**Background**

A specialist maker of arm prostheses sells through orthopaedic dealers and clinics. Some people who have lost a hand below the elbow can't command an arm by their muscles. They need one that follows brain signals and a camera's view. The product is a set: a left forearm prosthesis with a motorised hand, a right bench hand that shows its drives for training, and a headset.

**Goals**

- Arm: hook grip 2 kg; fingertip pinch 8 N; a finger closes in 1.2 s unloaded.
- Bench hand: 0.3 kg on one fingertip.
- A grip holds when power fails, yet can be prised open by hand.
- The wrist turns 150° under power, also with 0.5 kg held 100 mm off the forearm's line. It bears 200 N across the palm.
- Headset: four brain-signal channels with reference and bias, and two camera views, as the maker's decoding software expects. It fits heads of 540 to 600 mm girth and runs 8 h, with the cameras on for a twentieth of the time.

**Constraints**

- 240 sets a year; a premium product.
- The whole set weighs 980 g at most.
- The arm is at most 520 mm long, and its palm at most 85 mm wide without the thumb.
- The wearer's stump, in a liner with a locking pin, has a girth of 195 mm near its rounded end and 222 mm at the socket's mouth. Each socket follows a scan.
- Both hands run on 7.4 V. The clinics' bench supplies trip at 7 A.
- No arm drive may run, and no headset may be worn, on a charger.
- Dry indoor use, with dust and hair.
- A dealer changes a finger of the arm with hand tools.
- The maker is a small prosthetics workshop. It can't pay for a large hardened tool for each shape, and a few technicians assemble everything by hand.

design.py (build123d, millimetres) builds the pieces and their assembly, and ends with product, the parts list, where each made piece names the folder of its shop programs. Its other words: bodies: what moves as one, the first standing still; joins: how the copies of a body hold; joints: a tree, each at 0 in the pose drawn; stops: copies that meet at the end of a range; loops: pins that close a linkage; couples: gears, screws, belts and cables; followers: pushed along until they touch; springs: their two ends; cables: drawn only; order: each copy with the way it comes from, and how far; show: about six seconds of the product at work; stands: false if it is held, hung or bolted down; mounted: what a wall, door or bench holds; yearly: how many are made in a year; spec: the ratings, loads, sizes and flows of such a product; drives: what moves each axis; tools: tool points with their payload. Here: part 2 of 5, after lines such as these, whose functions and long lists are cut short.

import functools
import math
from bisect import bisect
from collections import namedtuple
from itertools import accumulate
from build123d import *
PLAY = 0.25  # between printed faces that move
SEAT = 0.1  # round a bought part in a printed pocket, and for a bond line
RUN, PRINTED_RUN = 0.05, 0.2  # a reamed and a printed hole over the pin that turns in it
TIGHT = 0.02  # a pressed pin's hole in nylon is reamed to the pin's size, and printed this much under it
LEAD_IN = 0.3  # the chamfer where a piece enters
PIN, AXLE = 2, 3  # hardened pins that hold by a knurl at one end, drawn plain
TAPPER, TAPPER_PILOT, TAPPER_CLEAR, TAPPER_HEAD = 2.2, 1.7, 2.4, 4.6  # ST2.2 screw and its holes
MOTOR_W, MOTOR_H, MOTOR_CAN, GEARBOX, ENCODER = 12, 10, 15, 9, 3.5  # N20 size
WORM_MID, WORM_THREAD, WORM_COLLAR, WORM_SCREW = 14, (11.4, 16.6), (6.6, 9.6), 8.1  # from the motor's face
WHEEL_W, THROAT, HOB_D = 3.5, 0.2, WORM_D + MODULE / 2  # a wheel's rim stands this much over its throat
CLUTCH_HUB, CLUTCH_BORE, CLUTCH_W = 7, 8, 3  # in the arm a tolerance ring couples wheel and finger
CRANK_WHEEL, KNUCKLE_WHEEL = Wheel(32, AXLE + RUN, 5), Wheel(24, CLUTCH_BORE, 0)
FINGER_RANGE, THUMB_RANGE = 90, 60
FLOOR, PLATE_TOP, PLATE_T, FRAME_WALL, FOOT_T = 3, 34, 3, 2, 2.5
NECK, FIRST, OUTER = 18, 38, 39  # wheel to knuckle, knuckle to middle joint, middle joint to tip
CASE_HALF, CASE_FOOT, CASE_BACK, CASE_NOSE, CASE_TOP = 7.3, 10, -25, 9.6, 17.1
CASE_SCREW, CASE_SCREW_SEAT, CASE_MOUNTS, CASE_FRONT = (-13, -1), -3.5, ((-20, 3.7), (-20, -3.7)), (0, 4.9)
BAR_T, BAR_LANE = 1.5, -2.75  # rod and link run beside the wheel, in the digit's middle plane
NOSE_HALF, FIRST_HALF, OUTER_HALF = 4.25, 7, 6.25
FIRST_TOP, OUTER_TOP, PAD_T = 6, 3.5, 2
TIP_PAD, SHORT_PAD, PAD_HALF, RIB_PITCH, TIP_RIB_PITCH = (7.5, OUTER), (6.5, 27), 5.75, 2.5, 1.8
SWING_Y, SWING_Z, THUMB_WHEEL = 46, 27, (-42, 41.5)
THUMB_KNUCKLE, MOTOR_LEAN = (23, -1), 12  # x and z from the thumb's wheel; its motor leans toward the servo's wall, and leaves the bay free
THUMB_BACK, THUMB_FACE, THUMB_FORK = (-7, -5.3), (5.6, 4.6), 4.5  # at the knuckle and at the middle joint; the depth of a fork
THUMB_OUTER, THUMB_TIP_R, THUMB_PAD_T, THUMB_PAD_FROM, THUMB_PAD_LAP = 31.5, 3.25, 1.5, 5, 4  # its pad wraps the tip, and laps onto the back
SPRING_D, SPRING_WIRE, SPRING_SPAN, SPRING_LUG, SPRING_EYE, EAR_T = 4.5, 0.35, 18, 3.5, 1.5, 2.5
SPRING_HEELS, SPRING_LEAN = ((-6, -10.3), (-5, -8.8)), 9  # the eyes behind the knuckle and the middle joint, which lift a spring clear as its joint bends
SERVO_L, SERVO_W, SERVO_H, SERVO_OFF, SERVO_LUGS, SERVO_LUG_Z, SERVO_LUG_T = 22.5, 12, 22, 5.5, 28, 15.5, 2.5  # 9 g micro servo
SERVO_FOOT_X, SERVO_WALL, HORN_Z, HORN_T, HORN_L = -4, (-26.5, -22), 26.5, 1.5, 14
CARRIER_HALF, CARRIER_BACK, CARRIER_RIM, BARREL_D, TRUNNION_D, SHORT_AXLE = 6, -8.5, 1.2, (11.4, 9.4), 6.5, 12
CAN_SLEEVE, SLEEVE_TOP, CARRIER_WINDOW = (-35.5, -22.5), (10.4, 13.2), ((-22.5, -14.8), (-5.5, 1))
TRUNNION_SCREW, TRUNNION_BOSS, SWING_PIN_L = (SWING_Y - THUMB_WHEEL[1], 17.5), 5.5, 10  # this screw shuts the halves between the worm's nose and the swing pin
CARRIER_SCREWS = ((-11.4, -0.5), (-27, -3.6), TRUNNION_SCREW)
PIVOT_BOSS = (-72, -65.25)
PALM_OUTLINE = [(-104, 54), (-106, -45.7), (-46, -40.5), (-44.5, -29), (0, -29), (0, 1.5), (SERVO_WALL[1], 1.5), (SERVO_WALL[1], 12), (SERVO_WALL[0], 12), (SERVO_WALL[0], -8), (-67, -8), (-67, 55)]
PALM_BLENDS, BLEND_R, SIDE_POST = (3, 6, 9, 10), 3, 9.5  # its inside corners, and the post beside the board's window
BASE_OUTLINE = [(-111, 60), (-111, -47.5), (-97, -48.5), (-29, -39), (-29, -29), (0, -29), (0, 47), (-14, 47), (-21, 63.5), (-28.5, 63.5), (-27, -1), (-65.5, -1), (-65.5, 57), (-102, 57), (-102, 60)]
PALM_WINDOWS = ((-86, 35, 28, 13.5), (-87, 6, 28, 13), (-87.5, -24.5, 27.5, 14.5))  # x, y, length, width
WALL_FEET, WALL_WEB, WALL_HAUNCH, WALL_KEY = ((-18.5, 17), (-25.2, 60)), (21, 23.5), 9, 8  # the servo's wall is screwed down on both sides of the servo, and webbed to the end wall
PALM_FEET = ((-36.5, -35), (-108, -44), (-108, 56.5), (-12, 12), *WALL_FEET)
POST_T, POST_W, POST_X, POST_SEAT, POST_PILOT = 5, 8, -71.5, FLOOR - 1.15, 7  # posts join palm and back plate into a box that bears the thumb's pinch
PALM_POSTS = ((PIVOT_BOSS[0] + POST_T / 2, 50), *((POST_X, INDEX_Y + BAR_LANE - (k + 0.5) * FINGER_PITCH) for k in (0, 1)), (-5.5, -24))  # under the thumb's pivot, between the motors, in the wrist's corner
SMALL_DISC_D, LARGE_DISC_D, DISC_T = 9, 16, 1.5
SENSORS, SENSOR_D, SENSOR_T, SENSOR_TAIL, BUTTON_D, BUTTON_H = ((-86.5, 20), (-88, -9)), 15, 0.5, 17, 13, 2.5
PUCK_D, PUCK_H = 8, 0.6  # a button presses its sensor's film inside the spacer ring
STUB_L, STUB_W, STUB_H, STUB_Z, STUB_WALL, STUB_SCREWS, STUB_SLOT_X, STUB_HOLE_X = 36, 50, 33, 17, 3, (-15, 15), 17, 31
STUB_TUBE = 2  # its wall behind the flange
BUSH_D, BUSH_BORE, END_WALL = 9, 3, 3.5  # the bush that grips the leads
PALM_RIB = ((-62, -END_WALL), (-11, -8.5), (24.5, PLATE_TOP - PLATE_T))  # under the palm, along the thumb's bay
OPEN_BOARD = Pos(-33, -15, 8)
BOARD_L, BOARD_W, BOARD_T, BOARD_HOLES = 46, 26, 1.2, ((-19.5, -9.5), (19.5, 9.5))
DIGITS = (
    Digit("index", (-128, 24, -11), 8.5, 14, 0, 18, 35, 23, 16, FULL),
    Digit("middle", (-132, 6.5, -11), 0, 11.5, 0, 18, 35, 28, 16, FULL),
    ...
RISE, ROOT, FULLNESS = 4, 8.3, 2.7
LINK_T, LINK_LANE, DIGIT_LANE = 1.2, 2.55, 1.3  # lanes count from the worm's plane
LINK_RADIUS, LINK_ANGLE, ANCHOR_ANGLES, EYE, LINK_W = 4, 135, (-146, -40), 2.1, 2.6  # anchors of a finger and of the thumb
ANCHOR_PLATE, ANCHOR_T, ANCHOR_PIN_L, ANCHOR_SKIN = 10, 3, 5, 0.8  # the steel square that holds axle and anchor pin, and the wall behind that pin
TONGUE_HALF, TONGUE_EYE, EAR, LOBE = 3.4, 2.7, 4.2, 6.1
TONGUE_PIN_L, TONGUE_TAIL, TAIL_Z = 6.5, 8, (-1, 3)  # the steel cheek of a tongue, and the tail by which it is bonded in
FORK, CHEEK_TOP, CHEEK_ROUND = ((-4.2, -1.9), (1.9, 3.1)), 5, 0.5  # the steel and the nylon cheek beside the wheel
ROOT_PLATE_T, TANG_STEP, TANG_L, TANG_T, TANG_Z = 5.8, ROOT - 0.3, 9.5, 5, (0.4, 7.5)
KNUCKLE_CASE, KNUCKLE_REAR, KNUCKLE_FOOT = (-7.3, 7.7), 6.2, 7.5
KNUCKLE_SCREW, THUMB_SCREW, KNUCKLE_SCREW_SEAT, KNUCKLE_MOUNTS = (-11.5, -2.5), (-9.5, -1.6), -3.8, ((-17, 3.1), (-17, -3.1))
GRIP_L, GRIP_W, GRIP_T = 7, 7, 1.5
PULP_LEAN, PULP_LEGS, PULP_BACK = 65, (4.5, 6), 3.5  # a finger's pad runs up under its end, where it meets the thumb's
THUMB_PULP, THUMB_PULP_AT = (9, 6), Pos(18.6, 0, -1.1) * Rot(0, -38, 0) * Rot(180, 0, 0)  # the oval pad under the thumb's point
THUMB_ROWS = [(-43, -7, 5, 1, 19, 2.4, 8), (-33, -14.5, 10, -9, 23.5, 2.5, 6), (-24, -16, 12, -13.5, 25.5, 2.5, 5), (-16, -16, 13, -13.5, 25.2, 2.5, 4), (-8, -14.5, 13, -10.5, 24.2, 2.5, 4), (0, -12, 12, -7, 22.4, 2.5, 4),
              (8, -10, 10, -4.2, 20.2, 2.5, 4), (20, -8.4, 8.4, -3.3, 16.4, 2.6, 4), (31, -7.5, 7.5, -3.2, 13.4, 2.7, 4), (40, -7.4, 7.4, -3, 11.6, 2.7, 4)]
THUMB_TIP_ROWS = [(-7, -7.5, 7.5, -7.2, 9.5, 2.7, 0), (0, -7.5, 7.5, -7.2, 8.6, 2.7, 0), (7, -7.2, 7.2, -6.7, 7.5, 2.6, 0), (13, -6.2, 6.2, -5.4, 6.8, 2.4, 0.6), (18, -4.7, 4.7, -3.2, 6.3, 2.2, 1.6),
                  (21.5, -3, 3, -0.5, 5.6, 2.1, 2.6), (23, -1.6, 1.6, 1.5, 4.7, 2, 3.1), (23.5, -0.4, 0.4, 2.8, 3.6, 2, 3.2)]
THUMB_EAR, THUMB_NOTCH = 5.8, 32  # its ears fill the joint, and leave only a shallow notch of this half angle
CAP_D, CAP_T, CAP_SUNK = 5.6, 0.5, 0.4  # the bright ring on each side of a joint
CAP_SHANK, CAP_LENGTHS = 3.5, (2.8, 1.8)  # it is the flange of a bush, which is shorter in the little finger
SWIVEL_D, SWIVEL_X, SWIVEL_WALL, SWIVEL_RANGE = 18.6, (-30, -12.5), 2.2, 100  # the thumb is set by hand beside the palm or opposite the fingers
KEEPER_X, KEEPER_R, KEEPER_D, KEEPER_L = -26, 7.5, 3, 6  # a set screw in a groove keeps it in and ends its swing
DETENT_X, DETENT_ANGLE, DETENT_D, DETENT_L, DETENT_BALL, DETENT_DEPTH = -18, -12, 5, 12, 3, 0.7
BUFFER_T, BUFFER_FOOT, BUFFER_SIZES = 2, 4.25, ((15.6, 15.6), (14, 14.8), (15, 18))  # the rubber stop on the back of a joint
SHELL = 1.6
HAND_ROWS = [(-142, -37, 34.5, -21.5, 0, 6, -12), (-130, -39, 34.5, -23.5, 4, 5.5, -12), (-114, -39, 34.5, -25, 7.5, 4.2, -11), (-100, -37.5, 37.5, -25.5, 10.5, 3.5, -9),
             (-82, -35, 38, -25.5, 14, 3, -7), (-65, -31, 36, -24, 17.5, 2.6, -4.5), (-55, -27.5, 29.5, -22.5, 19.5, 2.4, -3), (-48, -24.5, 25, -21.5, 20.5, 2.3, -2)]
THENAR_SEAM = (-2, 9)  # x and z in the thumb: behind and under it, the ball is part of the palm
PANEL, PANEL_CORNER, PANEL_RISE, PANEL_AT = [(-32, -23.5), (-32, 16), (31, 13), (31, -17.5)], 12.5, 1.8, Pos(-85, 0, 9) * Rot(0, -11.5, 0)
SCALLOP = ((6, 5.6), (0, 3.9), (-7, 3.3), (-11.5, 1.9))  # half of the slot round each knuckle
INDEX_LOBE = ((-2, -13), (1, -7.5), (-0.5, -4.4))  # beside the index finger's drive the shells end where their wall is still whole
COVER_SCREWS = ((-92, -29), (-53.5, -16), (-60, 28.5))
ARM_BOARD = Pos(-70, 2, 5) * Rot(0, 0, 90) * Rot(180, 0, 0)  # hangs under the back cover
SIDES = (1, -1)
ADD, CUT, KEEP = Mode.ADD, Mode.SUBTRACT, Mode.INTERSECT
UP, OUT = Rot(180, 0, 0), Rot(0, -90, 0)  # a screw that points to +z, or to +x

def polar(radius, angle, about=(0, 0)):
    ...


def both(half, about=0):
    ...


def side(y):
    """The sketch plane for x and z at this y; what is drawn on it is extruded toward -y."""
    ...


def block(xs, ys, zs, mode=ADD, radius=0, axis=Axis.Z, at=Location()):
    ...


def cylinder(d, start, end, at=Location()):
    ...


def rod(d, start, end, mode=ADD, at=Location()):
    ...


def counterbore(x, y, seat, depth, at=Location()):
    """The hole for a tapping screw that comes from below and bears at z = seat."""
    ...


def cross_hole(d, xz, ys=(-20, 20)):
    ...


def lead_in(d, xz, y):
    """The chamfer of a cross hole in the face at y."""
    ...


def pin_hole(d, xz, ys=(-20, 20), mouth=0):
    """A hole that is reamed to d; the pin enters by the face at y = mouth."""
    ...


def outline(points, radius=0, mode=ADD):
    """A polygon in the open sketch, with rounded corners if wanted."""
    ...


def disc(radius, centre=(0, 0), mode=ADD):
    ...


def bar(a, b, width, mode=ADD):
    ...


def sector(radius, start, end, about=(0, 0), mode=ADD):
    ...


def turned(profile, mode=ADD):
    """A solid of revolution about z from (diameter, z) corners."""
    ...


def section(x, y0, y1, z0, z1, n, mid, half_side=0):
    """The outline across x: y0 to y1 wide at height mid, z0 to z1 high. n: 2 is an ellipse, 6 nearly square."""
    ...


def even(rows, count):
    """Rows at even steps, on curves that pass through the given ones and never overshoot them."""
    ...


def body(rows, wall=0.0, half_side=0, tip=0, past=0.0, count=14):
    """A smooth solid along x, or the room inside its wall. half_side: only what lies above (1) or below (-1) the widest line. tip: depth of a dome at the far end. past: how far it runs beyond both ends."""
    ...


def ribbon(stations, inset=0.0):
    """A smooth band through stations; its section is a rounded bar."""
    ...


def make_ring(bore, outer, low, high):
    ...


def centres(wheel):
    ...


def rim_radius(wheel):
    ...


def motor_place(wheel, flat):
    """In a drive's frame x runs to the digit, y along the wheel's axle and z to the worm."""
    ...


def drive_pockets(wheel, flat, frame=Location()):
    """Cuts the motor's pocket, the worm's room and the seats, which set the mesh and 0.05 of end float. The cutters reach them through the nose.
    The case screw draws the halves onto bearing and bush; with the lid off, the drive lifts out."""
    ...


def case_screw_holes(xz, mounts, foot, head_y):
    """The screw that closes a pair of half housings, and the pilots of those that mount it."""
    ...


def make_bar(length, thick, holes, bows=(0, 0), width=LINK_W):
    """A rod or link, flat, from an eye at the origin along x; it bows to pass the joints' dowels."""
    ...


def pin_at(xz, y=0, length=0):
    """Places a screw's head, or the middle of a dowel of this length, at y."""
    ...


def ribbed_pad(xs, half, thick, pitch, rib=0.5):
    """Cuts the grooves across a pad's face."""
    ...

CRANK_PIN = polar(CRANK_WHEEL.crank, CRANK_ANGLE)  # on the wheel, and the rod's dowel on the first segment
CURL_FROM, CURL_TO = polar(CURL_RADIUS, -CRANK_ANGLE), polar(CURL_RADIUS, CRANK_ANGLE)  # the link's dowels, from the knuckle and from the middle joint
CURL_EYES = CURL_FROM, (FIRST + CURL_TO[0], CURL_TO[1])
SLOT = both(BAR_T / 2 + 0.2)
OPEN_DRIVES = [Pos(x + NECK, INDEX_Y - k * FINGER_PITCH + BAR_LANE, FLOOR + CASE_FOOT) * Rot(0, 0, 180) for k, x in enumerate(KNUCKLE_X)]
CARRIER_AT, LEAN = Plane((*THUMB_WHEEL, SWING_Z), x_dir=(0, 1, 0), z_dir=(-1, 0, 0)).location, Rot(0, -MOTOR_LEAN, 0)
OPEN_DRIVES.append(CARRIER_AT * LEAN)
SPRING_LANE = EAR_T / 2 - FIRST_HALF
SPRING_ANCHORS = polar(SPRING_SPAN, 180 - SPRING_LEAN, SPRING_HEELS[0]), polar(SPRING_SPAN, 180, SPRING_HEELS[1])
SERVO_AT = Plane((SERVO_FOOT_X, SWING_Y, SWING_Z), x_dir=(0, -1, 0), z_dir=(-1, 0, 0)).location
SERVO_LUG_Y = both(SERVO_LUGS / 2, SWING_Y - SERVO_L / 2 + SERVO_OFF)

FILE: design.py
def spring_lug(root, eye):
    """A lug in the plane of the thumb's upper ears, with the eye that a spring is hooked in."""
    with BuildSketch(mode=Mode.PRIVATE) as lug:
        bar(root, eye, SPRING_LUG)
        disc(SPRING_EYE / 2, eye, CUT)
    extrude(side(SPRING_LANE) * lug.sketch, amount=EAR_T / 2, both=True)


def make_thumb_first_segment():
    """One taper from its round root to the middle joint, where its shoulders close round the outer segment's ears."""
    joint, eye = (FIRST, 0), (FIRST + SPRING_ANCHORS[1][0], SPRING_ANCHORS[1][1])
    with BuildPart() as part:
        with BuildSketch(side(FIRST_HALF)) as flank:
            outline([(-6.8, THUMB_BACK[0]), (0, THUMB_BACK[0]), (FIRST + 3, THUMB_BACK[1] + 0.3), (FIRST + 3, THUMB_FACE[1]), (-6.8, THUMB_FACE[0])])
            fillet(flank.vertices().sort_by_distance((-6.8, THUMB_BACK[0]))[0], 3.2)
            fillet(flank.vertices().sort_by_distance((-6.8, THUMB_FACE[0]))[0], 8.5)
            fillet(flank.vertices().sort_by_distance((0, THUMB_BACK[0]))[0], 80)
        extrude(amount=2 * FIRST_HALF)
        fillet([e for e in part.edges() if abs(e.center().Y) > FIRST_HALF - 0.1 and e.center().X < FIRST], 1.2)
        block((-9, THUMB_FORK), both(FIRST_HALF - EAR_T), both(9), CUT)
        with BuildSketch(mode=Mode.PRIVATE) as ears:
            disc(THUMB_FACE[1] + PLAY, joint)
            outline([polar(THUMB_FACE[1] + PLAY, 150, joint), (FIRST - 5.7, -1), (FIRST - 5.7, -9), (FIRST + 9, -9), (FIRST + 9, 8), (FIRST - 1.2, 8)])
        for y in (FIRST_HALF, -NOSE_HALF):
            extrude(side(y) * ears.sketch, amount=FIRST_HALF - NOSE_HALF, mode=CUT)
        with BuildSketch(side(NOSE_HALF)):  # the nose between them
            outline([(FIRST - 5.7, -9), (FIRST + 9, -9), (FIRST + 9, 8), (FIRST - 5, 8), (FIRST - 5, 5), polar(2.9, 70, joint), (FIRST, -1.6), (FIRST - 5.7, -1.6)])
            disc(2.9, joint, CUT)
        extrude(amount=2 * NOSE_HALF, mode=CUT)
        with BuildSketch(side(SLOT[1])):  # the link's slot
            outline([(0, -2), (14, -3), (14, -9), (FIRST + 5, -9), (FIRST + 5, 9), (FIRST - 3, 9), (FIRST - 3, 2), (12, 4.1), (12, 9), (0, 9)])
        extrude(amount=2 * SLOT[1], mode=CUT)
        spring_lug(CRANK_PIN, SPRING_HEELS[0])
        spring_lug((eye[0] - 2, THUMB_BACK[1] + 1), eye)
        pin_hole(AXLE, (0, 0), mouth=FIRST_HALF)
        pin_hole(AXLE, CRANK_PIN, mouth=FIRST_HALF)
        pin_hole(PIN + RUN, joint, mouth=NOSE_HALF)
    return part.part


def make_thumb_outer_segment():
    """It carries the first segment's taper on to a round tip."""
    face, nail, lap = THUMB_FACE[1], THUMB_FACE[1] - 2 * THUMB_TIP_R, THUMB_OUTER - THUMB_TIP_R - THUMB_PAD_LAP - 1
    with BuildPart() as part:
        with BuildSketch(side(FIRST_HALF)) as flank:
            outline([(-5.4, THUMB_BACK[1] - 0.3), (lap, nail), (THUMB_OUTER - THUMB_TIP_R, nail), (THUMB_OUTER - THUMB_TIP_R, face), (-5.4, face)])
            fillet(flank.vertices().sort_by_distance((-5.4, THUMB_BACK[1]))[0], 2.3)
            fillet(flank.vertices().sort_by_distance((-5.4, face))[0], 7)
            disc(THUMB_TIP_R, (THUMB_OUTER - THUMB_TIP_R, face - THUMB_TIP_R))
        extrude(amount=2 * FIRST_HALF)
        with BuildSketch():
            outline([(x, way * y) for way in SIDES for x, y in ((THUMB_OUTER + 1, OUTER_HALF), (THUMB_FORK + 2, FIRST_HALF), (-9, FIRST_HALF))[::way]])
        extrude(amount=9, both=True, mode=KEEP)
        block((-9, THUMB_FORK), both(FIRST_HALF - EAR_T), both(9), CUT)
        spring_lug(CURL_TO, SPRING_HEELS[1])
        pin_hole(PIN, (0, 0), mouth=FIRST_HALF)
        pin_hole(PIN, CURL_TO, mouth=FIRST_HALF)
    return part.part


def make_thumb_pad():
    """A smooth pad that runs along y = 0, round the tip and onto its back."""
    end = THUMB_OUTER - THUMB_TIP_R
    with BuildPart() as part:
        with BuildSketch():
            bar((0, -THUMB_TIP_R), (end, -THUMB_TIP_R), 2 * (THUMB_TIP_R + THUMB_PAD_T))
            bar((0, -THUMB_TIP_R), (end, -THUMB_TIP_R), 2 * THUMB_TIP_R, CUT)
            outline([(-9, 9), (-9, -9), (end - THUMB_PAD_LAP, -9), (end - THUMB_PAD_LAP, -THUMB_TIP_R), (THUMB_PAD_FROM, -THUMB_TIP_R), (THUMB_PAD_FROM, 9)], mode=CUT)
        extrude(amount=2 * PAD_HALF)
    return part.part


def make_push_rod(length=NECK):
    return make_bar(length, BAR_T, AXLE, width=3.2)


def make_curl_link():
    return make_bar(math.dist(*CURL_EYES), BAR_T, PIN, (1, -0.6))


def make_thumb_spring():
    """An extension spring, hooked in the eyes of two lugs; only what lies between them is drawn."""
    return make_ring(SPRING_D - 2 * SPRING_WIRE, SPRING_D, 0, SPRING_SPAN - SPRING_LUG)


def make_tip_pad():
    """It lies on z = 0, and its lip wraps the fingertip."""
    tip = (OUTER - 4, -OUTER_TOP)
    with BuildPart() as part:
        with BuildSketch(side(PAD_HALF)):
            outline([(TIP_PAD[0], 0), (tip[0], 0), (tip[0], PAD_T), (TIP_PAD[0], PAD_T)])
            sector(OUTER_TOP + PAD_T, 0, 90, tip)
            disc(OUTER_TOP, tip, CUT)
        extrude(amount=2 * PAD_HALF)
        ribbed_pad((TIP_PAD[0] + 1, tip[0]), PAD_HALF, PAD_T, TIP_RIB_PITCH)
    return part.part


def make_short_pad():
    with BuildPart() as part:
        with BuildSketch():
            outline([(SHORT_PAD[0], -PAD_HALF), (SHORT_PAD[1], -PAD_HALF), (SHORT_PAD[1], PAD_HALF), (SHORT_PAD[0], PAD_HALF)], 0.8)
            bar((0, 0), (SHORT_PAD[0] + 2.5, 0), 7, CUT)
        extrude(amount=PAD_T)
        ribbed_pad((SHORT_PAD[0] + 7, SHORT_PAD[1] - 0.5), PAD_HALF, PAD_T, RIB_PITCH)
    return part.part


def make_disc(d):
    with BuildPart() as part:
        Cylinder(d / 2, DISC_T, align=(Align.CENTER, Align.CENTER, Align.MIN))
    return part.part


def make_force_sensor(tail):
    with BuildPart() as part:
        with BuildSketch():
            Circle(SENSOR_D / 2)
            outline([(-tail, -3), (0, -3), (0, 3), (-tail, 3)])
        extrude(amount=SENSOR_T)
    return part.part


def make_button():
    with BuildPart() as part:
        turned([(0, 0), (PUCK_D, 0), (PUCK_D, PUCK_H), (BUTTON_D, PUCK_H), (BUTTON_D, BUTTON_H), (0, BUTTON_H)])
        fillet(part.faces().sort_by(Axis.Z)[-1].edges(), 1.2)
    return part.part


def make_servo():
    """Its output stands on the z axis, and its case runs along +x."""
    middle = SERVO_L / 2 - SERVO_OFF
    with BuildPart() as part:
        block(both(SERVO_L / 2, middle), both(SERVO_W / 2), (0, SERVO_H), radius=0.8)
        block(both(SERVO_LUGS / 2 + 2, middle), both(SERVO_W / 2), (SERVO_LUG_Z, SERVO_LUG_Z + SERVO_LUG_T))
        block(both(6, middle), (-SERVO_W / 2 - 0.2, 0), (5, 12))  # label
        rod(11, (0, 0, SERVO_H), (0, 0, SERVO_H + 4))
        rod(5.5, (6, 0, SERVO_H), (6, 0, SERVO_H + 4))
        rod(4.8 + RUN, (0, 0, SERVO_H - 3), (0, 0, SERVO_H + 4), CUT)
        for x in both(SERVO_LUGS / 2, middle):
            rod(TAPPER_CLEAR, (x, 0, 0), (x, 0, SERVO_H), CUT)
    return part.part


def make_servo_horn():
    with BuildPart() as part:
        rod(4.8, (0, 0, SERVO_H - 3 + RUN), (0, 0, HORN_Z))
        with BuildSketch(Plane.XY.offset(HORN_Z)):
            Circle(3.5)
            bar((0, 0), (HORN_L, 0), 4)
        extrude(amount=HORN_T)
    return part.part


@functools.cache
def carrier_case():
    """Both halves of the thumb's carrier: a gear head between the servo's horn and a trunnion, a sleeve round the motor, and a cranked neck for the knuckle."""
    (kx, kz), worm, wheel_r = THUMB_KNUCKLE, LEAN * motor_place(CRANK_WHEEL, True), rim_radius(CRANK_WHEEL) + PLAY
    horn, (swing_x, screw_z), end = CARRIER_AT.inverse() * SERVO_AT * Pos(0, 0, HORN_Z), TRUNNION_SCREW, THUMB_WHEEL[0] - PIVOT_BOSS[1] - PLAY
    seat, link_pin, eye = horn.position.Z, (kx + CURL_FROM[0], kz + CURL_FROM[1]), (kx + SPRING_ANCHORS[0][0], BAR_LANE + SPRING_LANE)
    with BuildPart() as part:
        with BuildSketch(side(CASE_HALF)):
            outline([(CAN_SLEEVE[0], CARRIER_BACK), (CAN_SLEEVE[1], CARRIER_BACK), *zip(CAN_SLEEVE[::-1], SLEEVE_TOP[::-1])])
        extrude(amount=2 * CASE_HALF)
        fillet([e for e in part.edges() if CAN_SLEEVE[0] + 1 < e.center().X < CAN_SLEEVE[1] - 1 and e.center().Z < 0], 1.2)
        fillet([e for e in part.edges() if CAN_SLEEVE[0] + 1 < e.center().X < CAN_SLEEVE[1] - 1 and e.center().Z > 0], 5)
        with BuildSketch(side(CARRIER_HALF)):
            outline([(CAN_SLEEVE[1] - 2, CARRIER_BACK), (-16, CARRIER_BACK), (-13, seat), (swing_x + 5, seat), (swing_x + 7.5, CARRIER_BACK), (swing_x + 7.5, -3), (3.5, 1.5), (3.5, 9), (-15, 7), (CAN_SLEEVE[1] - 2, 5)], 1.5)
        extrude(amount=2 * CARRIER_HALF)
        rod(2 * (wheel_r + CARRIER_RIM), (0, -3, 0), (0, 3, 0))
        for d, span in zip(BARREL_D, ((0, WORM_COLLAR[0] + 2), (WORM_THREAD[1], WORM_MID + CASE_NOSE))):
            rod(d, (0, 0, span[0]), (0, 0, span[1]), at=worm)
        rod(TRUNNION_D, (swing_x, 0, centres(CRANK_WHEEL)), (swing_x, 0, end))
        rod(TRUNNION_BOSS, (swing_x, CASE_SCREW_SEAT, screw_z), (swing_x, CARRIER_HALF, screw_z))
        with BuildSketch(side(BAR_LANE + NOSE_HALF)):
            outline([(7, -7), (kx - 7.5, -7), (kx - 5.5, kz - 1.7), (kx, kz - 1.7), polar(3.2, 50, THUMB_KNUCKLE), polar(2.6, 60, link_pin), polar(2.6, 125, link_pin), (13, 0.6), (7, 0.6)])
            disc(3.2, THUMB_KNUCKLE)
            disc(2.6, link_pin)
        extrude(amount=2 * NOSE_HALF)
        with BuildSketch(Plane.XY.offset(kz + SPRING_ANCHORS[0][1])):  # the first spring's lug
            bar((eye[0], -4), eye, SPRING_LUG)
            disc(SPRING_EYE / 2, eye, CUT)
        extrude(amount=EAR_T / 2, both=True)
        drive_pockets(CRANK_WHEEL, True, LEAN)
        cross_hole(2 * wheel_r, (0, 0), both(WHEEL_W / 2 + 0.15))
        block((-6.8, kx + 5), both(SLOT[1], BAR_LANE), (-8.2, -0.5), CUT)  # the rod's lane
        block((0, kx - 7), (BAR_LANE, 0), (-8.2, -0.5), CUT)
        block((kx - 8, kx + 5), both(SLOT[1], BAR_LANE), (-1, 7), CUT)  # the link's lane
        block(CARRIER_WINDOW[0], both(10), (CARRIER_WINDOW[1][0], CARRIER_WINDOW[1][1] + 1), CUT, radius=1.5, axis=Axis.Y)  # windows on gearbox, worm and wheel
        block(both(10), (-8, MOTOR_H / 2 + 1.5), (-GEARBOX - SEAT, 0), CUT, at=worm * Rot(0, 0, 180))
        block((WORM_COLLAR[0] + 0.8 - WORM_MID, 3.5), both(10), (3.6, 20), CUT, radius=1.5, axis=Axis.Y, at=LEAN)
        with BuildSketch(horn):
            Circle(3.5 + SEAT)
            bar((0, 0), (HORN_L, 0), 4 + 2 * SEAT)
        extrude(amount=HORN_T, mode=CUT)
        rod(AXLE + PRINTED_RUN, (swing_x, 0, THUMB_WHEEL[0] - PIVOT_BOSS[0] - SWING_PIN_L - PLAY), (swing_x, 0, end), CUT)
        pin_hole(AXLE, (0, 0), (0, 20), CARRIER_HALF)
        pin_hole(AXLE + RUN, (0, 0), (-20, 0))
        pin_hole(AXLE + RUN, THUMB_KNUCKLE, mouth=BAR_LANE + NOSE_HALF)
        pin_hole(PIN, link_pin, (BAR_LANE, 20), BAR_LANE + NOSE_HALF)
        cross_hole(PIN + PLAY, link_pin, (-20, BAR_LANE))
        for screw in CARRIER_SCREWS:
            case_screw_holes(screw, (), 0, CASE_SCREW_SEAT)
    return part.part


def make_thumb_carrier(lid=False):
    """It lies with x along its motor, as the fingers' housings do, and parts in the worm's plane."""
    with BuildPart() as part:
        add(LEAN.inverse() * carrier_case())
        with BuildSketch(LEAN.inverse() * Pos(0, 0, -20)):
            outline([(-40, 0), (THUMB_KNUCKLE[0] - 9, 0), (THUMB_KNUCKLE[0] - 9, BAR_LANE), (40, BAR_LANE), (40, 20), (-40, 20)])
        extrude(amount=50, mode=CUT if lid else KEEP)
    return part.part


def board_posts(board, drop, holes=BOARD_HOLES):
    for x, y in holes:
        rod(5, (x, y, -drop), (x, y, 0), at=board)
        rod(TAPPER_PILOT, (x, y, -6), (x, y, 0), CUT, board)


def make_back_plate():
    """The floor of the open hand, with the rail that locates the four drives."""
    with BuildPart() as part:
        with BuildSketch():
            outline(BASE_OUTLINE, 1)
        extrude(amount=FLOOR)
        block((-109.7, -106.5), (-38, 52), (FLOOR, 22), radius=1, axis=Axis.Y)
        block(SERVO_WALL, both(SERVO_L / 2 - SEAT, sum(SERVO_LUG_Y) / 2), (1, FLOOR + WALL_KEY), radius=1, axis=Axis.X)  # keys into the slot under the servo
        board_posts(OPEN_BOARD, 6)
        for drive in OPEN_DRIVES[:4]:
            block((CASE_BACK, NECK), both(CASE_HALF + SEAT), (-CASE_FOOT, 20), CUT, at=drive)
        add([counterbore(x, y, -CASE_FOOT - 1.15, 2, drive) for drive in OPEN_DRIVES[:4] for x, y in (*CASE_MOUNTS, CASE_FRONT)], mode=CUT)
        add([counterbore(x, y, POST_SEAT, 2) for x, y in PALM_POSTS], mode=CUT)
        with Locations(*[(x, y, FLOOR) for x, y in PALM_FEET]):
            Hole(1.5)  # heat-set inserts
    return part.part


def make_palm_plate():
    """The windowed palm, with its side walls and posts, the servo's wall and the wall that takes the stub."""
    under, foot, end = PLATE_TOP - PLATE_T, (FLOOR, FLOOR + FOOT_T), SERVO_LUG_Y[1] + 2.5
    (x0, y0), (x1, y1) = PALM_OUTLINE[1:3]
    with BuildPart() as part:
        with BuildSketch(Plane.XY.offset(under)) as plan:
            outline(PALM_OUTLINE)
            for k, corner in enumerate(PALM_OUTLINE):
                fillet(plan.vertices().sort_by_distance(corner)[0], BLEND_R if k in PALM_BLENDS else 1.5)
            for x, y, length, width in PALM_WINDOWS:
                with Locations((x, y)):
                    RectangleRounded(length, width, 3, mode=CUT)
        extrude(amount=PLATE_T)
        chamfer(part.faces().sort_by(Axis.Z)[-1].edges(), 0.5)
        with BuildSketch(Plane.XY.offset(FLOOR)):
            outline([(x0 + 2, y0 + 0.2), (x1 - 1, y1), (x1 - 1, y1 + FRAME_WALL), (x0 + 2, y0 + 0.2 + FRAME_WALL)])
            outline([(-102.5, 51.8), (-68, 52.7), (-68, 54.7), (-102.5, 53.8)])
        extrude(amount=under - FLOOR)
        block((-92, -54), (-50, -36), (10, 17), CUT, radius=1.5, axis=Axis.Y)  # the slot in the side wall
        block(PIVOT_BOSS, (SWING_Y - 3, 54), (SWING_Z - 4, under))
        with BuildSketch(Plane.YZ.offset(SERVO_WALL[0])):  # the servo's wall runs on under the palm as a haunch
            outline([(0, FLOOR), (end, FLOOR), (end, PLATE_TOP + 1.2), (SERVO_LUG_Y[0], PLATE_TOP + 1.2), (2, PLATE_TOP), (0, under + 1), (-WALL_HAUNCH, under + 1), (0, under - WALL_HAUNCH)])
        extrude(amount=SERVO_WALL[1] - SERVO_WALL[0])
        block((SERVO_WALL[1], -END_WALL), WALL_WEB, (FLOOR, SWING_Z - 3))
        cross_hole(7, (-14, 13), WALL_WEB)  # way for the servo's leads
        block((-SIDE_POST, -1.5), (PALM_OUTLINE[4][1], PALM_OUTLINE[4][1] + FRAME_WALL), (FLOOR, under))
        block((-END_WALL, 0), (-28, 47), (FLOOR, PLATE_TOP - 0.6), radius=1, axis=Axis.X)
        block((-40.5, x1 + 13.5), (-38.5, -31), foot, radius=1)
        block((x1 - 3, -38), (-39.5, -34), foot)
        block((-111, -101), (-47, -41), foot, radius=1)
        block((-111, -100), (53, 59.7), foot, radius=1)
        block((SERVO_WALL[1], -END_WALL), (8, WALL_WEB[0]), foot)
        block(both(3, WALL_FEET[1][0]), (end - 4, WALL_FEET[1][1] + 3), foot, radius=1)
        block(*PALM_RIB)
        for x, y in PALM_POSTS:
            block(both(POST_T / 2, x), both(POST_W / 2, y), (FLOOR, under))
            rod(TAPPER_PILOT, (x, y, FLOOR), (x, y, FLOOR + POST_PILOT), CUT)
        for y in STUB_SCREWS:
            rod(8, (-5.5, y, STUB_Z), (0, y, STUB_Z))
            rod(4, (-5.5, y, STUB_Z), (0, y, STUB_Z), CUT)  # heat-set inserts
        rod(BUSH_D, (-END_WALL, 0, STUB_Z), (0, 0, STUB_Z), CUT)
        block(both(3, sum(SERVO_WALL) / 2), both(SERVO_L / 2 + SEAT, sum(SERVO_LUG_Y) / 2), (0, SWING_Z + SERVO_W / 2 + 0.3), CUT)
        for y in SERVO_LUG_Y:
            rod(TAPPER_PILOT, (SERVO_WALL[0], y, SWING_Z), (SERVO_WALL[1], y, SWING_Z), CUT)
        rod(5, (-4, SERVO_LUG_Y[0], SWING_Z), (0, SERVO_LUG_Y[0], SWING_Z), CUT)  # way for the driver
        rod(7, (SERVO_WALL[0], 9, 22), (SERVO_WALL[1], 9, 22), CUT)  # way through the servo's wall
        rod(AXLE - TIGHT, (PIVOT_BOSS[0], SWING_Y, SWING_Z), (PIVOT_BOSS[1], SWING_Y, SWING_Z), CUT)
        for x, y in PALM_FEET:
            rod(2.4, (x, y, FLOOR), (x, y, foot[1]), CUT)
    return part.part

def make_wrist_stub():
    """An oval tube along x with its flange at x = 0."""
    with BuildPart() as part:
        extrude(Face(section(0, *both(STUB_W / 2), *both(STUB_H / 2), 2.6, 0)), amount=STUB_L, dir=(1, 0, 0))
        extrude(Face(section(STUB_WALL, *both(STUB_W / 2 - STUB_TUBE), *both(STUB_H / 2 - STUB_TUBE), 2.6, 0)), amount=STUB_L, dir=(1, 0, 0), mode=CUT)
        with BuildSketch(Plane.XY.offset(1)):
            with Locations((STUB_SLOT_X, 13), (STUB_SLOT_X, -13)):
                RectangleRounded(13, 10, 4)
            disc(1.5, (STUB_SLOT_X, 0))
        extrude(amount=STUB_H, mode=CUT)
        cross_hole(3, (STUB_HOLE_X, 0), both(STUB_W))
        rod(BUSH_D + 2 * PLAY, (0, 0, 0), (STUB_WALL, 0, 0), CUT)
        for y in STUB_SCREWS:
            rod(3.4, (0, y, 0), (STUB_WALL, y, 0), CUT)
    return part.part


def make_bush():
    """Its collar lies inside the wall and takes a pull on the leads."""
    with BuildPart() as part:
        turned([(BUSH_BORE, -END_WALL - 1.5), (BUSH_D + 3, -END_WALL - 1.5), (BUSH_D + 3, -END_WALL), (BUSH_D + 0.3, -END_WALL), (BUSH_D + 0.3, -0.5), (BUSH_D - 1, STUB_WALL), (BUSH_BORE, STUB_WALL)])
    return part.part


def make_board(size=(BOARD_L, BOARD_W), holes=BOARD_HOLES):
    with BuildPart() as part:
        with BuildSketch():
            RectangleRounded(*size, 2)
            with Locations(*holes):
                Circle(TAPPER_CLEAR / 2, mode=CUT)
        extrude(amount=BOARD_T)
    return part.part


# ---- The arm's digits
FINGERS, THUMB = DIGITS[:4], DIGITS[4]
LINK_WALL, WHEEL_ROOM = LINK_LANE + LINK_T / 2 + 0.2, rim_radius(KNUCKLE_WHEEL) + PLAY
PUSHED, PUSHING = polar(LINK_RADIUS, LINK_ANGLE), polar(LINK_RADIUS, -LINK_ANGLE)  # a link's dowels, from the joint that they stand by
LINK_SLOT = both(LINK_T / 2 + 0.2, LINK_LANE - DIGIT_LANE)
TONGUE_HOLES = ((0, 0), PIN + RUN), (PUSHED, PIN)
ROOT_PLATE_Y = FORK[0][0] + ROOT_PLATE_T - DIGIT_LANE  # its grooved face


def anchor_angle(digit):
    return ANCHOR_ANGLES[digit is THUMB]


def anchor(digit):
    """The pin on the housing that the first link hangs on."""
    return polar(LINK_RADIUS, anchor_angle(digit))


def aimed(digit):
    return Pos(digit.at) * Rot(0, 0, 180 - digit.fan) * Rot(0, digit.droop, 0) * Rot(digit.roll, 0, 0)


def drive_place(digit):
    """On the knuckle, with x along the motor. A finger's worm lies on its back, the thumb's on the side of its pad."""
    return aimed(digit) * (Pos(0, 0, centres(KNUCKLE_WHEEL)) if digit is THUMB else Rot(0, -digit.rest, 0) * Pos(0, -DIGIT_LANE, 0))


def digit_place(digit):
    return drive_place(digit) * Pos(0, DIGIT_LANE, 0) * Rot(0, digit.rest, 0)


def on_swivel(x, angle):
    """On the thumb's swing axis; z points outward, at this angle from the knuckle."""
    return Pos(x, 0, 0) * Rot(angle, 0, 0)


@functools.cache
def knuckle_block(more=0.0):
    """The outer shape of a knuckle housing; with more, the room that it needs."""
    worm_z, front = centres(KNUCKLE_WHEEL), ROOT - 0.3 + more
    y0, y1, foot = KNUCKLE_CASE[0] - more, KNUCKLE_CASE[1] + more, -KNUCKLE_FOOT
    with BuildPart() as part:
        with BuildSketch(side(y1)):
            sector(front, -110, -18)
            outline([(-WORM_MID - 11.5 - more, foot), (-2.5, foot), (0, 0), polar(front, -18), (front + 2.8, 7.5), (front + 2.2, 11.5 + more), (front - 1, 14.2 + more), (-WORM_MID - more, 14.2 + more),
                     (-WORM_MID - GEARBOX, 13.8 + more), (-WORM_MID - 11.5 - more, 13.8 + more)])
        extrude(amount=y1 - y0)
        with BuildSketch(Plane.YZ.offset(-WORM_MID + 1)) as crest:
            outline([(y0, -9), (y1, -9), (y1, worm_z - 1 + more), (3.4 + more, 13.2 + more), (1.4, 14.3 + more), (-1.4, 14.3 + more), (-3.4 - more, 13.2 + more), (y0, worm_z - 0.5 + more)])
        keep = extrude(amount=30, mode=Mode.PRIVATE).fuse(Solid.make_box(20, 2 * (KNUCKLE_REAR + more), 30, Plane((-WORM_MID - 19, -KNUCKLE_REAR - more, -10))))
        add(keep, mode=KEEP)
    return part.part


def make_anchor_plate(more=0.0):
    """It carries the link's pull from the anchor pin, on its diagonal, to the axle and to the flats of its pocket; with more, that pocket."""
    with BuildPart() as part:
        with BuildSketch():
            RectangleRounded(ANCHOR_PLATE + 2 * more, ANCHOR_PLATE + 2 * more, 1.5 + more, rotation=45)
            if not more:
                Circle(AXLE / 2, mode=CUT)
                disc(PIN / 2, (LINK_RADIUS, 0), CUT)
        extrude(amount=ANCHOR_T)
    return part.part


def anchor_plate_place(digit):
    return pin_at((0, 0), LINK_WALL + ANCHOR_T) * Rot(0, 0, anchor_angle(digit))


def knuckle_holes(digit):
    add(anchor_plate_place(digit) * make_anchor_plate(SEAT), mode=CUT)
    cross_hole(PIN + 2 * PLAY, anchor(digit), (0, KNUCKLE_CASE[1] - ANCHOR_SKIN))  # blind, so that the pin is shut in between it and the wheel
    pin_hole(AXLE + RUN, (0, 0))


@functools.cache
def knuckle_case():
    """Both half housings of a finger's drive in the arm; its crest shows in the back cover's slot."""
    with BuildPart() as part:
        add(knuckle_block())
        drive_pockets(KNUCKLE_WHEEL, False)
        with BuildSketch(side(LINK_WALL)):
            outline([(-WHEEL_ROOM - 0.3, -12), (14, -12), (14, 1.5), (5, 4.4), (-WHEEL_ROOM - 0.3, 0)])
            Circle(WHEEL_ROOM)
        extrude(amount=LINK_WALL - FORK[0][0] + PLAY, mode=CUT)
        knuckle_holes(FINGERS[0])
        case_screw_holes(KNUCKLE_SCREW, KNUCKLE_MOUNTS, KNUCKLE_FOOT, KNUCKLE_SCREW_SEAT)
    return part.part


@functools.cache
def thumb_case():
    """Both half housings of the thumb's drive. Round the motor they form the journal that the thumb swings on."""
    low, front = -centres(KNUCKLE_WHEEL), ROOT - 0.1
    axis, groove, inset = Pos(0, 0, low), KEEPER_D + 2 * PLAY, math.degrees(2 * (PLAY - RUN) / SWIVEL_D)  # the groove's ends are drawn in by its play
    with BuildPart() as part:
        with BuildSketch(side(KNUCKLE_CASE[1])):
            sector(front, -28, -THUMB.rest)
            outline([(SWIVEL_X[1], low - 5.6), (7.5, low - 5.6), (10, low - 3.5), (10, low + 3), polar(front, -28), (0, 0), polar(front, -THUMB.rest),
                     polar(9, 90 - THUMB.rest, polar(front, -THUMB.rest)), (-6, 7.5), (SWIVEL_X[1], 2)])
        extrude(amount=KNUCKLE_CASE[1] - KNUCKLE_CASE[0])
        chamfer(part.edges().filter_by(Axis.X).group_by(Axis.Z)[0], 2)
        rod(SWIVEL_D, (SWIVEL_X[0], 0, 0), (SWIVEL_X[1], 0, 0), at=axis)
        chamfer(part.edges().sort_by(Axis.X)[0], 2 * LEAD_IN)
        drive_pockets(KNUCKLE_WHEEL, False, UP)
        with BuildSketch(side(LINK_WALL)):
            outline([(0, 0), polar(12, -28), polar(14, -THUMB.rest, polar(7, 90 - THUMB.rest)), polar(7, 90 - THUMB.rest)])
            Circle(WHEEL_ROOM)
        extrude(amount=LINK_WALL - FORK[0][0] + PLAY, mode=CUT)
        with BuildSketch(side(LINK_WALL)):  # the link's lane
            outline([(0, 0), (3, -5), (14, -7.6), (14, 0)])
        extrude(amount=LINK_T + 0.4, mode=CUT)
        slot = Face(Wire.make_polygon([(KEEPER_X + way * groove / 2, 0, z) for way, z in ((-1, KEEPER_R - 0.3), (1, KEEPER_R - 0.3), (1, 11), (-1, 11))]))
        add(axis * Rot(inset, 0, 0) * Solid.revolve(slot, SWIVEL_RANGE - 2 * inset, Axis.X), mode=CUT)
        for end, way in zip((0, SWIVEL_RANGE), SIDES):
            rod(groove - 0.02, (0, 0, KEEPER_R - 0.4), (0, 0, 11), CUT, axis * on_swivel(KEEPER_X, end + way * inset))
            add(axis * on_swivel(DETENT_X, DETENT_ANGLE - end) * Pos(0, 0, SWIVEL_D / 2 - DETENT_DEPTH - 0.2) * Solid.make_cone(0.45, 1.95, 1.5), mode=CUT)  # the detent's dimples
        knuckle_holes(THUMB)
        case_screw_holes(THUMB_SCREW, (), 0, KNUCKLE_SCREW_SEAT)
    return part.part


def make_knuckle_half(screw_side, thumb=False):
    with BuildPart() as part:
        add(thumb_case() if thumb else knuckle_case())
        split(bisect_by=Plane.XZ, keep=Keep.TOP if screw_side else Keep.BOTTOM)
    return part.part


def row(x, size, z=0, squeeze=1.0):
    return (x, *both(size[0] / 2 * squeeze), *both(size[1] / 2 * squeeze, z), FULLNESS, z)


def far_joint(at, width, anchored, thumb=False):
    """The forked end of a segment: round ears with the seats of the pivot caps, a shoulder on the back that stops the joint, and a notch for it to close."""
    x, z = at
    with BuildSketch(mode=Mode.PRIVATE) as beyond:
        outline([(x - 0.1, z + 12), (x + 12, z + 12), (x + 12, z - 14), polar(16, -90 - THUMB_NOTCH, at) if thumb else (x - 14.3, z - 14), (x - 0.1, z + 0.2)])
        disc(THUMB_EAR if thumb else EAR, at, CUT)
        if anchored:
            disc(EYE, (x + PUSHING[0], z + PUSHING[1]), CUT)
    extrude(side(12) * beyond.sketch, amount=24, mode=CUT)
    block((x - 0.1 - BUFFER_T, x), both(12), (z + BUFFER_FOOT, z + 12), CUT)  # the buffer's seat
    with BuildSketch(mode=Mode.PRIVATE) as room:
        disc(LOBE + 0.3, at)
        if not thumb:
            outline([(x - 3.2, z + 12), (x + 12, z + 12), (x + 12, z - 14), (x - 8, z - 14), (x - 8, z - 4), (x - 3.2, z)])
    extrude(side(TONGUE_HALF + PLAY) * room.sketch, amount=2 * (TONGUE_HALF + PLAY), mode=CUT)
    pin_hole(CAP_SHANK, at)
    for way in SIDES:
        cross_hole(CAP_D + 2 * SEAT, at, (way * (width / 2 - CAP_SUNK), way * 12))
        lead_in(CAP_SHANK, at, way * (width / 2 - CAP_SUNK + SEAT))
    if anchored:
        pin_hole(PIN, (x + PUSHING[0], z + PUSHING[1]), mouth=0.1 - width / 2)


def near_joint(anchored, thumb=False):
    """The tongue of a segment, between the ears of the one before it. Beyond the link's slot its cheek is the tongue plate."""
    with BuildSketch(mode=Mode.PRIVATE) as cheek:
        outline([(0.1, 12), (-12, 12), (-12, -14), polar(16, THUMB_NOTCH - 90) if thumb else (15, -14), (0.1, 0.3)])
        disc((THUMB_EAR if thumb else EAR) + PLAY)
        if anchored:
            sector(LOBE + 0.3, -90, -4)
    for y in (12, -TONGUE_HALF):
        extrude(side(y) * cheek.sketch, amount=12 - TONGUE_HALF, mode=CUT)
    with BuildSketch(mode=Mode.PRIVATE) as tongue:
        outline([(0.1, 12), (-12, 12), (-12, -14), *([polar(16, THUMB_NOTCH - 90), (0.1, 0.3)] if thumb else [(12, -14), (5.5, -5.5), polar(5.2, -22), (0.1, 0)])])
        sector(LOBE, 80, 172, mode=CUT)
        disc(THUMB_EAR if thumb else TONGUE_EYE, mode=CUT)
    extrude(side(TONGUE_HALF) * tongue.sketch, amount=2 * TONGUE_HALF, mode=CUT)
    end, low, high = TONGUE_TAIL + SEAT, TAIL_Z[0] - SEAT, TAIL_Z[1] + SEAT
    with BuildSketch(mode=Mode.PRIVATE) as pocket:
        outline([(-12, 12), (0.1, 12), (0.1, high + 1.2), (TONGUE_EYE, high), (end, high), (end, low), (5, low), (5, -14), (-12, -14)])
    extrude(side(TONGUE_HALF) * pocket.sketch, amount=TONGUE_HALF - LINK_SLOT[1], dir=(0, -1, 0), mode=CUT)
    pin_hole(PIN + RUN, (0, 0), mouth=-TONGUE_HALF)
    pin_hole(PIN, PUSHED, mouth=-TONGUE_HALF)


def make_tongue_plate():
    """It takes two thirds of the link's force from the tongue pin to the joint pin, which leaves 13 MPa on the nylon cheek at the current limit in a fist."""
    with BuildPart() as part:
        with BuildSketch():
            outline([(0, TAIL_Z[0]), (TONGUE_TAIL, TAIL_Z[0]), (TONGUE_TAIL, TAIL_Z[1]), (0, TAIL_Z[1])], 0.5)
            outline([(0, 0), (TONGUE_EYE, TAIL_Z[1]), polar(EYE, 70, PUSHED), PUSHED])
            bar((0, 0), PUSHED, 2 * EYE)
            disc(TONGUE_EYE)
            for eye, d in TONGUE_HOLES:
                disc(d / 2, eye, CUT)
        extrude(amount=LINK_T, dir=(0, 0, 1))
    return part.part


def cap_profile(length):
    """From the end that enters the ear; the flange lies on z = 0."""
    return [(CAP_SHANK - LEAD_IN, -length), (CAP_SHANK, LEAD_IN / 2 - length), (CAP_SHANK, 0), (CAP_D, 0), (CAP_D, CAP_T)]


def make_pivot_cap(length):
    """A flanged bush that spreads the joint pin's load over the ear."""
    with BuildPart() as part:
        turned([(PIN, -length), *cap_profile(length), (PIN, CAP_T)])
    return part.part


def link_slot(points):
    extrude(side(LINK_SLOT[1]) * Face(Wire.make_polygon(points)), amount=LINK_SLOT[1] - LINK_SLOT[0], dir=(0, -1, 0), mode=CUT)


def grip_places(digit):
    """The middle of the pad's seat on the first and the middle segment; short segments have none."""
    _, first, last = digit.sizes
    return (Pos((digit.first + ROOT) / 2 + (0.5 if digit is THUMB else -1.5), 0, RISE - first[1] / 2 + 0.9) if digit.first > 30 else None,
            Pos(digit.middle / 2 - 0.5, 0, 0.9 - last[1] / 2) if digit.middle > 20 else None)


def pulp_place(digit):
    """The edge of a tip that its pad is folded over; z points out."""
    return Pos(digit.tip - PULP_BACK, 0, 2.6 - digit.sizes[2][1] / 2) * Rot(0, -PULP_LEAN / 2, 0) * UP


def pulp_section(legs, thick):
    roof = [polar(legs[0], 180 + PULP_LEAN / 2), (0, 0), polar(legs[1], -PULP_LEAN / 2)]
    return Face(Wire.make_polygon(roof + [(x, z + thick / math.cos(math.radians(PULP_LEAN / 2))) for x, z in roof[::-1]]))


def grip_seat(place):
    if place is not None:
        block(both(GRIP_L / 2 + SEAT), both(10), (-8, 0), CUT, at=place)


@functools.cache
def thumb_skin(wall=0.0):
    return body(THUMB_ROWS, wall, past=-wall, count=16)


def make_root_segment(digit):
    """Its own cheek and the root plate, whose tang is bonded into it, straddle the wheel."""
    (root, first, _), thumb = digit.sizes, digit is THUMB
    notch = [(ROOT - 0.2, 0.5), (ROOT + 3.5, 0.5), (ROOT + 7.1, -6), (ROOT - 0.2, -6)] if thumb else [(ROOT - 0.2, 0.5), (ROOT - 0.2, -6), (ROOT + 2.4, -6)]
    low, high = (3.4, 6.7) if thumb else (0.6, 5)
    with BuildPart() as part:
        if thumb:
            add(thumb_skin())
            split(bisect_by=Plane.YZ.offset(ROOT))
        else:
            add(body([row(ROOT, root, RISE), row(digit.first * 0.7, first, RISE, 1.02), row(digit.first + 5, first, RISE)], count=5))
        extrude(side(12) * Face(Wire.make_polygon(notch)), amount=24, dir=(0, -1, 0), mode=CUT)  # clears the housing in a fist
        with BuildSketch(side(FORK[1][1] - DIGIT_LANE)):
            outline([(2.4, low), (ROOT + 1, low), (ROOT + 1, high), (2.4, high - 0.4)])
        extrude(amount=FORK[1][1] - FORK[1][0])
        block((0, ROOT + TANG_L + SEAT), (ROOT_PLATE_Y - TANG_T - SEAT, LINK_SLOT[0]), (TANG_Z[0] - SEAT, TANG_Z[1] + SEAT), CUT)
        far_joint((digit.first, RISE), first[0], not thumb, thumb)
        link_slot([(5, -12), (digit.first, -12), (digit.first, RISE + 5.4), (digit.first - 6, RISE + 5.4), (5, 2 if thumb else 0.5)])
        grip_seat(grip_places(digit)[0])
    return part.part


def root_plate_blank(thick=ROOT_PLATE_T):
    end, (low, high) = ROOT + TANG_L, TANG_Z
    with BuildPart() as part:
        with BuildSketch():
            Circle(4.6)
            outline([(1.5, -4.3), (ROOT - 1.7, low), (end - 0.5, low), (end, low + 0.5), (end, high - 0.5), (end - 0.5, high), (ROOT + 1.5, high), (ROOT, CHEEK_TOP), (4, CHEEK_TOP), (0, 4.6)])
        extrude(amount=thick)
    return part.part


def make_root_plate():
    """The clutch's hub, a cheek, and the tang that carries the torque into the first segment. Hardened, the cheek bears 5.4 N m sideways, which is 70 N at a fingertip."""
    with BuildPart() as part:
        add(root_plate_blank())
        with BuildSketch(Plane.XZ):  # the wheel's groove
            floor = ROOT_PLATE_T - FORK[0][1] + FORK[0][0]
            outline([(CLUTCH_HUB / 2, -1), (WHEEL_ROOM, -1), (WHEEL_ROOM, floor), (CLUTCH_HUB / 2, floor)], CHEEK_ROUND)
        revolve(axis=Axis.Z, mode=CUT)
        block((TANG_STEP, 2 * (ROOT + TANG_L)), both(10), (TANG_T, 2 * TANG_T), CUT, radius=CHEEK_ROUND, axis=Axis.Y)
        rod(AXLE + RUN, (0, 0, 0), (0, 0, ROOT_PLATE_T), CUT)
    return part.part


def make_middle_segment(digit):
    _, first, last = digit.sizes
    with BuildPart() as part:
        add(body([row(-7, first), row(digit.middle / 2, last, 0, 1.04), row(digit.middle + 5, last)], count=5))
        near_joint(True)
        far_joint((digit.middle, 0), last[0], False)
        link_slot([(-8, -12), (digit.middle, -12), (digit.middle, 5.4), (digit.middle - 6, 5.4), (3, 1.6), (0, 5.6), (0, 12), (-8, 12)])
        grip_seat(grip_places(digit)[1])
    return part.part


def make_tip_segment(digit):
    last, thumb = digit.sizes[2], digit is THUMB
    with BuildPart() as part:
        add(body(THUMB_TIP_ROWS, count=22) if thumb else body([row(-7, last), row(1, last), row(digit.tip, (last[0] * 0.92, last[1] * 0.8))], tip=6.5, count=16))
        near_joint(False, thumb)
        link_slot([(-8, -12), (2, -12), (2, 0), (0, 5.6), (0, 12), (-8, 12)])
        if thumb:
            block(both(12), both(10), (0, 6), CUT, at=THUMB_PULP_AT)
        else:
            add(pulp_place(digit) * Solid.extrude(side(10) * pulp_section((12, 12), 6), (0, -20, 0)), mode=CUT)  # the seat runs out at both ends, so the pad stands proud
    return part.part


def make_thumb_pulp_pad():
    with BuildPart() as part:
        with BuildSketch():
            SlotOverall(*THUMB_PULP)
        extrude(amount=GRIP_T)
    return part.part


def make_grip():
    with BuildPart() as part:
        block(both(GRIP_L / 2), both(GRIP_W / 2), (0, GRIP_T), radius=1)
        ribbed_pad(both(GRIP_L / 2), GRIP_W / 2, GRIP_T, 2.2)
    return part.part


def make_pulp_pad():
    """A roof: one slope lies under the tip for a power grip, the other under its end for a pinch. Each has two grooves."""
    with BuildPart() as part:
        extrude(side(GRIP_W / 2) * pulp_section(PULP_LEGS, GRIP_T), amount=GRIP_W, dir=(0, -1, 0))
        for way, leg in zip((-1, 1), PULP_LEGS):
            for share in (1 / 3, 2 / 3):
                block(both(0.25, way * (share * leg - 1)), both(GRIP_W), (GRIP_T - 0.3, GRIP_T + 0.1), CUT, at=Rot(0, way * PULP_LEAN / 2, 0))
    return part.part


def make_buffer(size):
    """An arch of rubber that stops a joint when it straightens. It lies flat on z = 0; y points to the finger's back."""
    with BuildPart() as part:
        with BuildSketch():
            add(Plane.YZ.to_local_coords(Face(section(*row(0, size)))))
            outline([(-10, -10), (10, -10), (10, BUFFER_FOOT), (-10, BUFFER_FOOT)], mode=CUT)
            Rectangle(2 * (TONGUE_HALF + PLAY), 2 * (LOBE + 0.15), mode=CUT)
        extrude(amount=BUFFER_T)
    return part.part


def first_link_eyes(digit):
    return polar(LINK_RADIUS, anchor_angle(digit) + digit.rest), (digit.first + PUSHED[0], RISE + PUSHED[1])


def second_link_eyes(digit):
    return PUSHING, (digit.middle + PUSHED[0], PUSHED[1])


def make_first_link(digit):
    return make_bar(math.dist(*first_link_eyes(digit)), LINK_T, PIN, (0.6 if digit is THUMB else -1.7, 0.8))


def make_second_link(digit):
    return make_bar(math.dist(*second_link_eyes(digit)), LINK_T, PIN, (-0.8, 0.8))


# ---- The arm's hand
KEEPER_AT, DETENT_AT = aimed(THUMB) * on_swivel(KEEPER_X, SWIVEL_RANGE), aimed(THUMB) * on_swivel(DETENT_X, DETENT_ANGLE)


def hand_front():
    """All that lies behind the scalloped edge of the back cover."""
    spot = lambda digit, x, y: tuple((drive_place(digit) * Pos(x, y, 13)).position)[:2]
    points = [spot(FINGERS[0], x, y) for x, y in INDEX_LOBE]
    for digit, following in zip(FINGERS, (*FINGERS[1:], None)):
        points += [spot(digit, x, -y) for x, y in SCALLOP[2 * (digit is FINGERS[0]):]] + [spot(digit, -13, 0)] + [spot(digit, x, y) for x, y in SCALLOP[::-1][:4 if following else 3]]
        points += [tuple((a + b) / 2 for a, b in zip(spot(digit, 9, 8), spot(following, 9, -8)))] if following else [spot(digit, 5, 8.5), spot(digit, 1, 13)]
    corners = [points[-1], (points[-1][0], -60), (-30, -60), (-30, 60), (points[0][0], 60), points[0]]
    edge = Wire([Edge.make_spline([Vector(p) for p in points]), *(Edge.make_line(a, b) for a, b in zip(corners, corners[1:]))])
    return Solid.extrude(Pos(0, 0, -50) * Face(edge), (0, 0, 90))


def digit_sweep(digit):
    """The room that a finger's first segment passes through."""
    half = 12 if digit in FINGERS[1:3] else digit.sizes[0][0] / 2 + 0.5  # no webs stand between the fingers
    with BuildPart() as part:
        with BuildSketch(side(half)):
            outline([(ROOT - 0.5, 14), (40, 14), (40, -40), polar(40, -FINGER_RANGE - 9), polar(9, -FINGER_RANGE - 44), (-2, 0), (2, 0), (ROOT - 0.5, 0)])
        extrude(amount=2 * half)
    return digit_place(digit) * part.part


@functools.cache
def thumb_sweep():
    """The room that the thumb and its housing pass through as they swing, bend and slide in."""
    seam = lambda gap, z: polar(z, 90 - THUMB.rest, polar(ROOT - gap, -THUMB.rest, (0, centres(KNUCKLE_WHEEL))))  # behind the first segment's end face
    crest = [(-6.7, 18.6), (SWIVEL_X[1] - PLAY, 13.8)]
    housing = [(SWIVEL_X[1] - PLAY, -8), (30, -8), (30, 22), (-1, 22), *((x, z - 0.1) for x, z in crest)]
    segment = [(11, -14), (30.5, -14), (30.5, 43.5), seam(0.2, 24), seam(0.2, 0.3), (6.8, 5.5)]
    swung = [(SWIVEL_X[1] - PLAY, 5), (29, 5), (30, 44), seam(0.3, 25), seam(0.3, 12), *crest]
    with BuildPart() as part:
        add(Solid.revolve(side(0) * Face(Wire.make_polygon(swung)), SWIVEL_RANGE, Axis.X))
        rod(SWIVEL_D + PLAY, (SWIVEL_X[0] - 1, 0, 0), (28, 0, 0))
        for end in (0, SWIVEL_RANGE):
            for corners, (y0, y1) in ((housing, KNUCKLE_CASE), (segment, both(THUMB.sizes[0][0] / 2, DIGIT_LANE))):
                add(Rot(end, 0, 0) * Solid.extrude(side(y1 + 0.5) * Face(Wire.make_polygon(corners)), (0, y0 - y1 - 1, 0)))
    return aimed(THUMB) * part.part


def drive_room(digit):
    """The room for a finger's drive with its motor."""
    with BuildPart() as part:
        add(knuckle_block(0.3))
        block(both(MOTOR_W / 2 + 0.3), both(MOTOR_H / 2 + 0.3), (-GEARBOX - MOTOR_CAN - ENCODER - 0.5, 0), at=motor_place(KNUCKLE_WHEEL, False))
    return drive_place(digit) * part.part


def cover_level(x):
    """The height at which back cover and palm shell meet."""
    a, b = next((a, b) for a, b in zip(HAND_ROWS, HAND_ROWS[1:]) if a[0] <= x <= b[0])
    return a[6] + (b[6] - a[6]) * (x - a[0]) / (b[0] - a[0])


def make_back_cover():
    """The white back of the hand, with its raised panel. The board hangs under it."""
    within = body(HAND_ROWS, SHELL / 2, 1)
    with BuildPart() as part:
        add(body(HAND_ROWS, half_side=1))
        with BuildSketch(mode=Mode.PRIVATE) as foot:
            outline(PANEL, PANEL_CORNER)
        with BuildSketch(mode=Mode.PRIVATE) as top:
            outline(PANEL, PANEL_CORNER)
            offset(amount=-7)
        flanks = Solid.make_loft([PANEL_AT * foot.sketch.wire(), PANEL_AT * Pos(0, 0, 7) * top.sketch.wire()], ruled=True)
        add(body(HAND_ROWS, -PANEL_RISE, 1).intersect(flanks))
        add(body(HAND_ROWS, SHELL, 1, past=1), mode=CUT)
        posts = [(x, y, cover_level(x) + 0.5) for x, y in COVER_SCREWS] + [tuple((ARM_BOARD * Pos(x, y)).position) for x, y in BOARD_HOLES]
        add([cylinder(5.2, (x, y, z), (x, y, 30)).intersect(within).solid() for x, y, z in posts])
        add(hand_front(), mode=KEEP)
        add([drive_room(digit) for digit in FINGERS] + [cylinder(TAPPER_PILOT, (x, y, z), (x, y, z + 6)) for x, y, z in posts], mode=CUT)
    return part.part


def thumb_bead(more=0.0):
    """The black rim between back cover and thumb cover."""
    return ribbon([(x, y1 + 0.2, mid - 1.9, 3.6, 3.2, 0) for x, _, y1, _, _, _, mid in even(HAND_ROWS, 14)[5:13]], -more)


@functools.cache
def thumb_ball():
    return thumb_skin().cut(thumb_skin(SHELL))


def make_thumb_cover():
    """The white ball of the thumb. The first segment carries its skin on, flush, across a fine seam."""
    at = digit_place(THUMB)
    with BuildPart() as part:
        add(at * thumb_ball())
        with BuildSketch(at * side(20).location):
            outline([(-50, THENAR_SEAM[1] + SEAT), (THENAR_SEAM[0] + SEAT, THENAR_SEAM[1] + SEAT), (THENAR_SEAM[0] + SEAT, 0.5), (ROOT - PLAY, 0.5), (ROOT - PLAY, 30), (-50, 30)])
        extrude(amount=40, mode=KEEP)
        add(body(HAND_ROWS, -SEAT), mode=CUT)
        add(thumb_bead(SEAT), mode=CUT)
        add(thumb_sweep(), mode=CUT)
        x, y = COVER_SCREWS[2]
        rod(TAPPER_HEAD, (x, y, -40), (x, y, cover_level(x) - 8), CUT)  # the way to a screw of the back cover
    return part.part
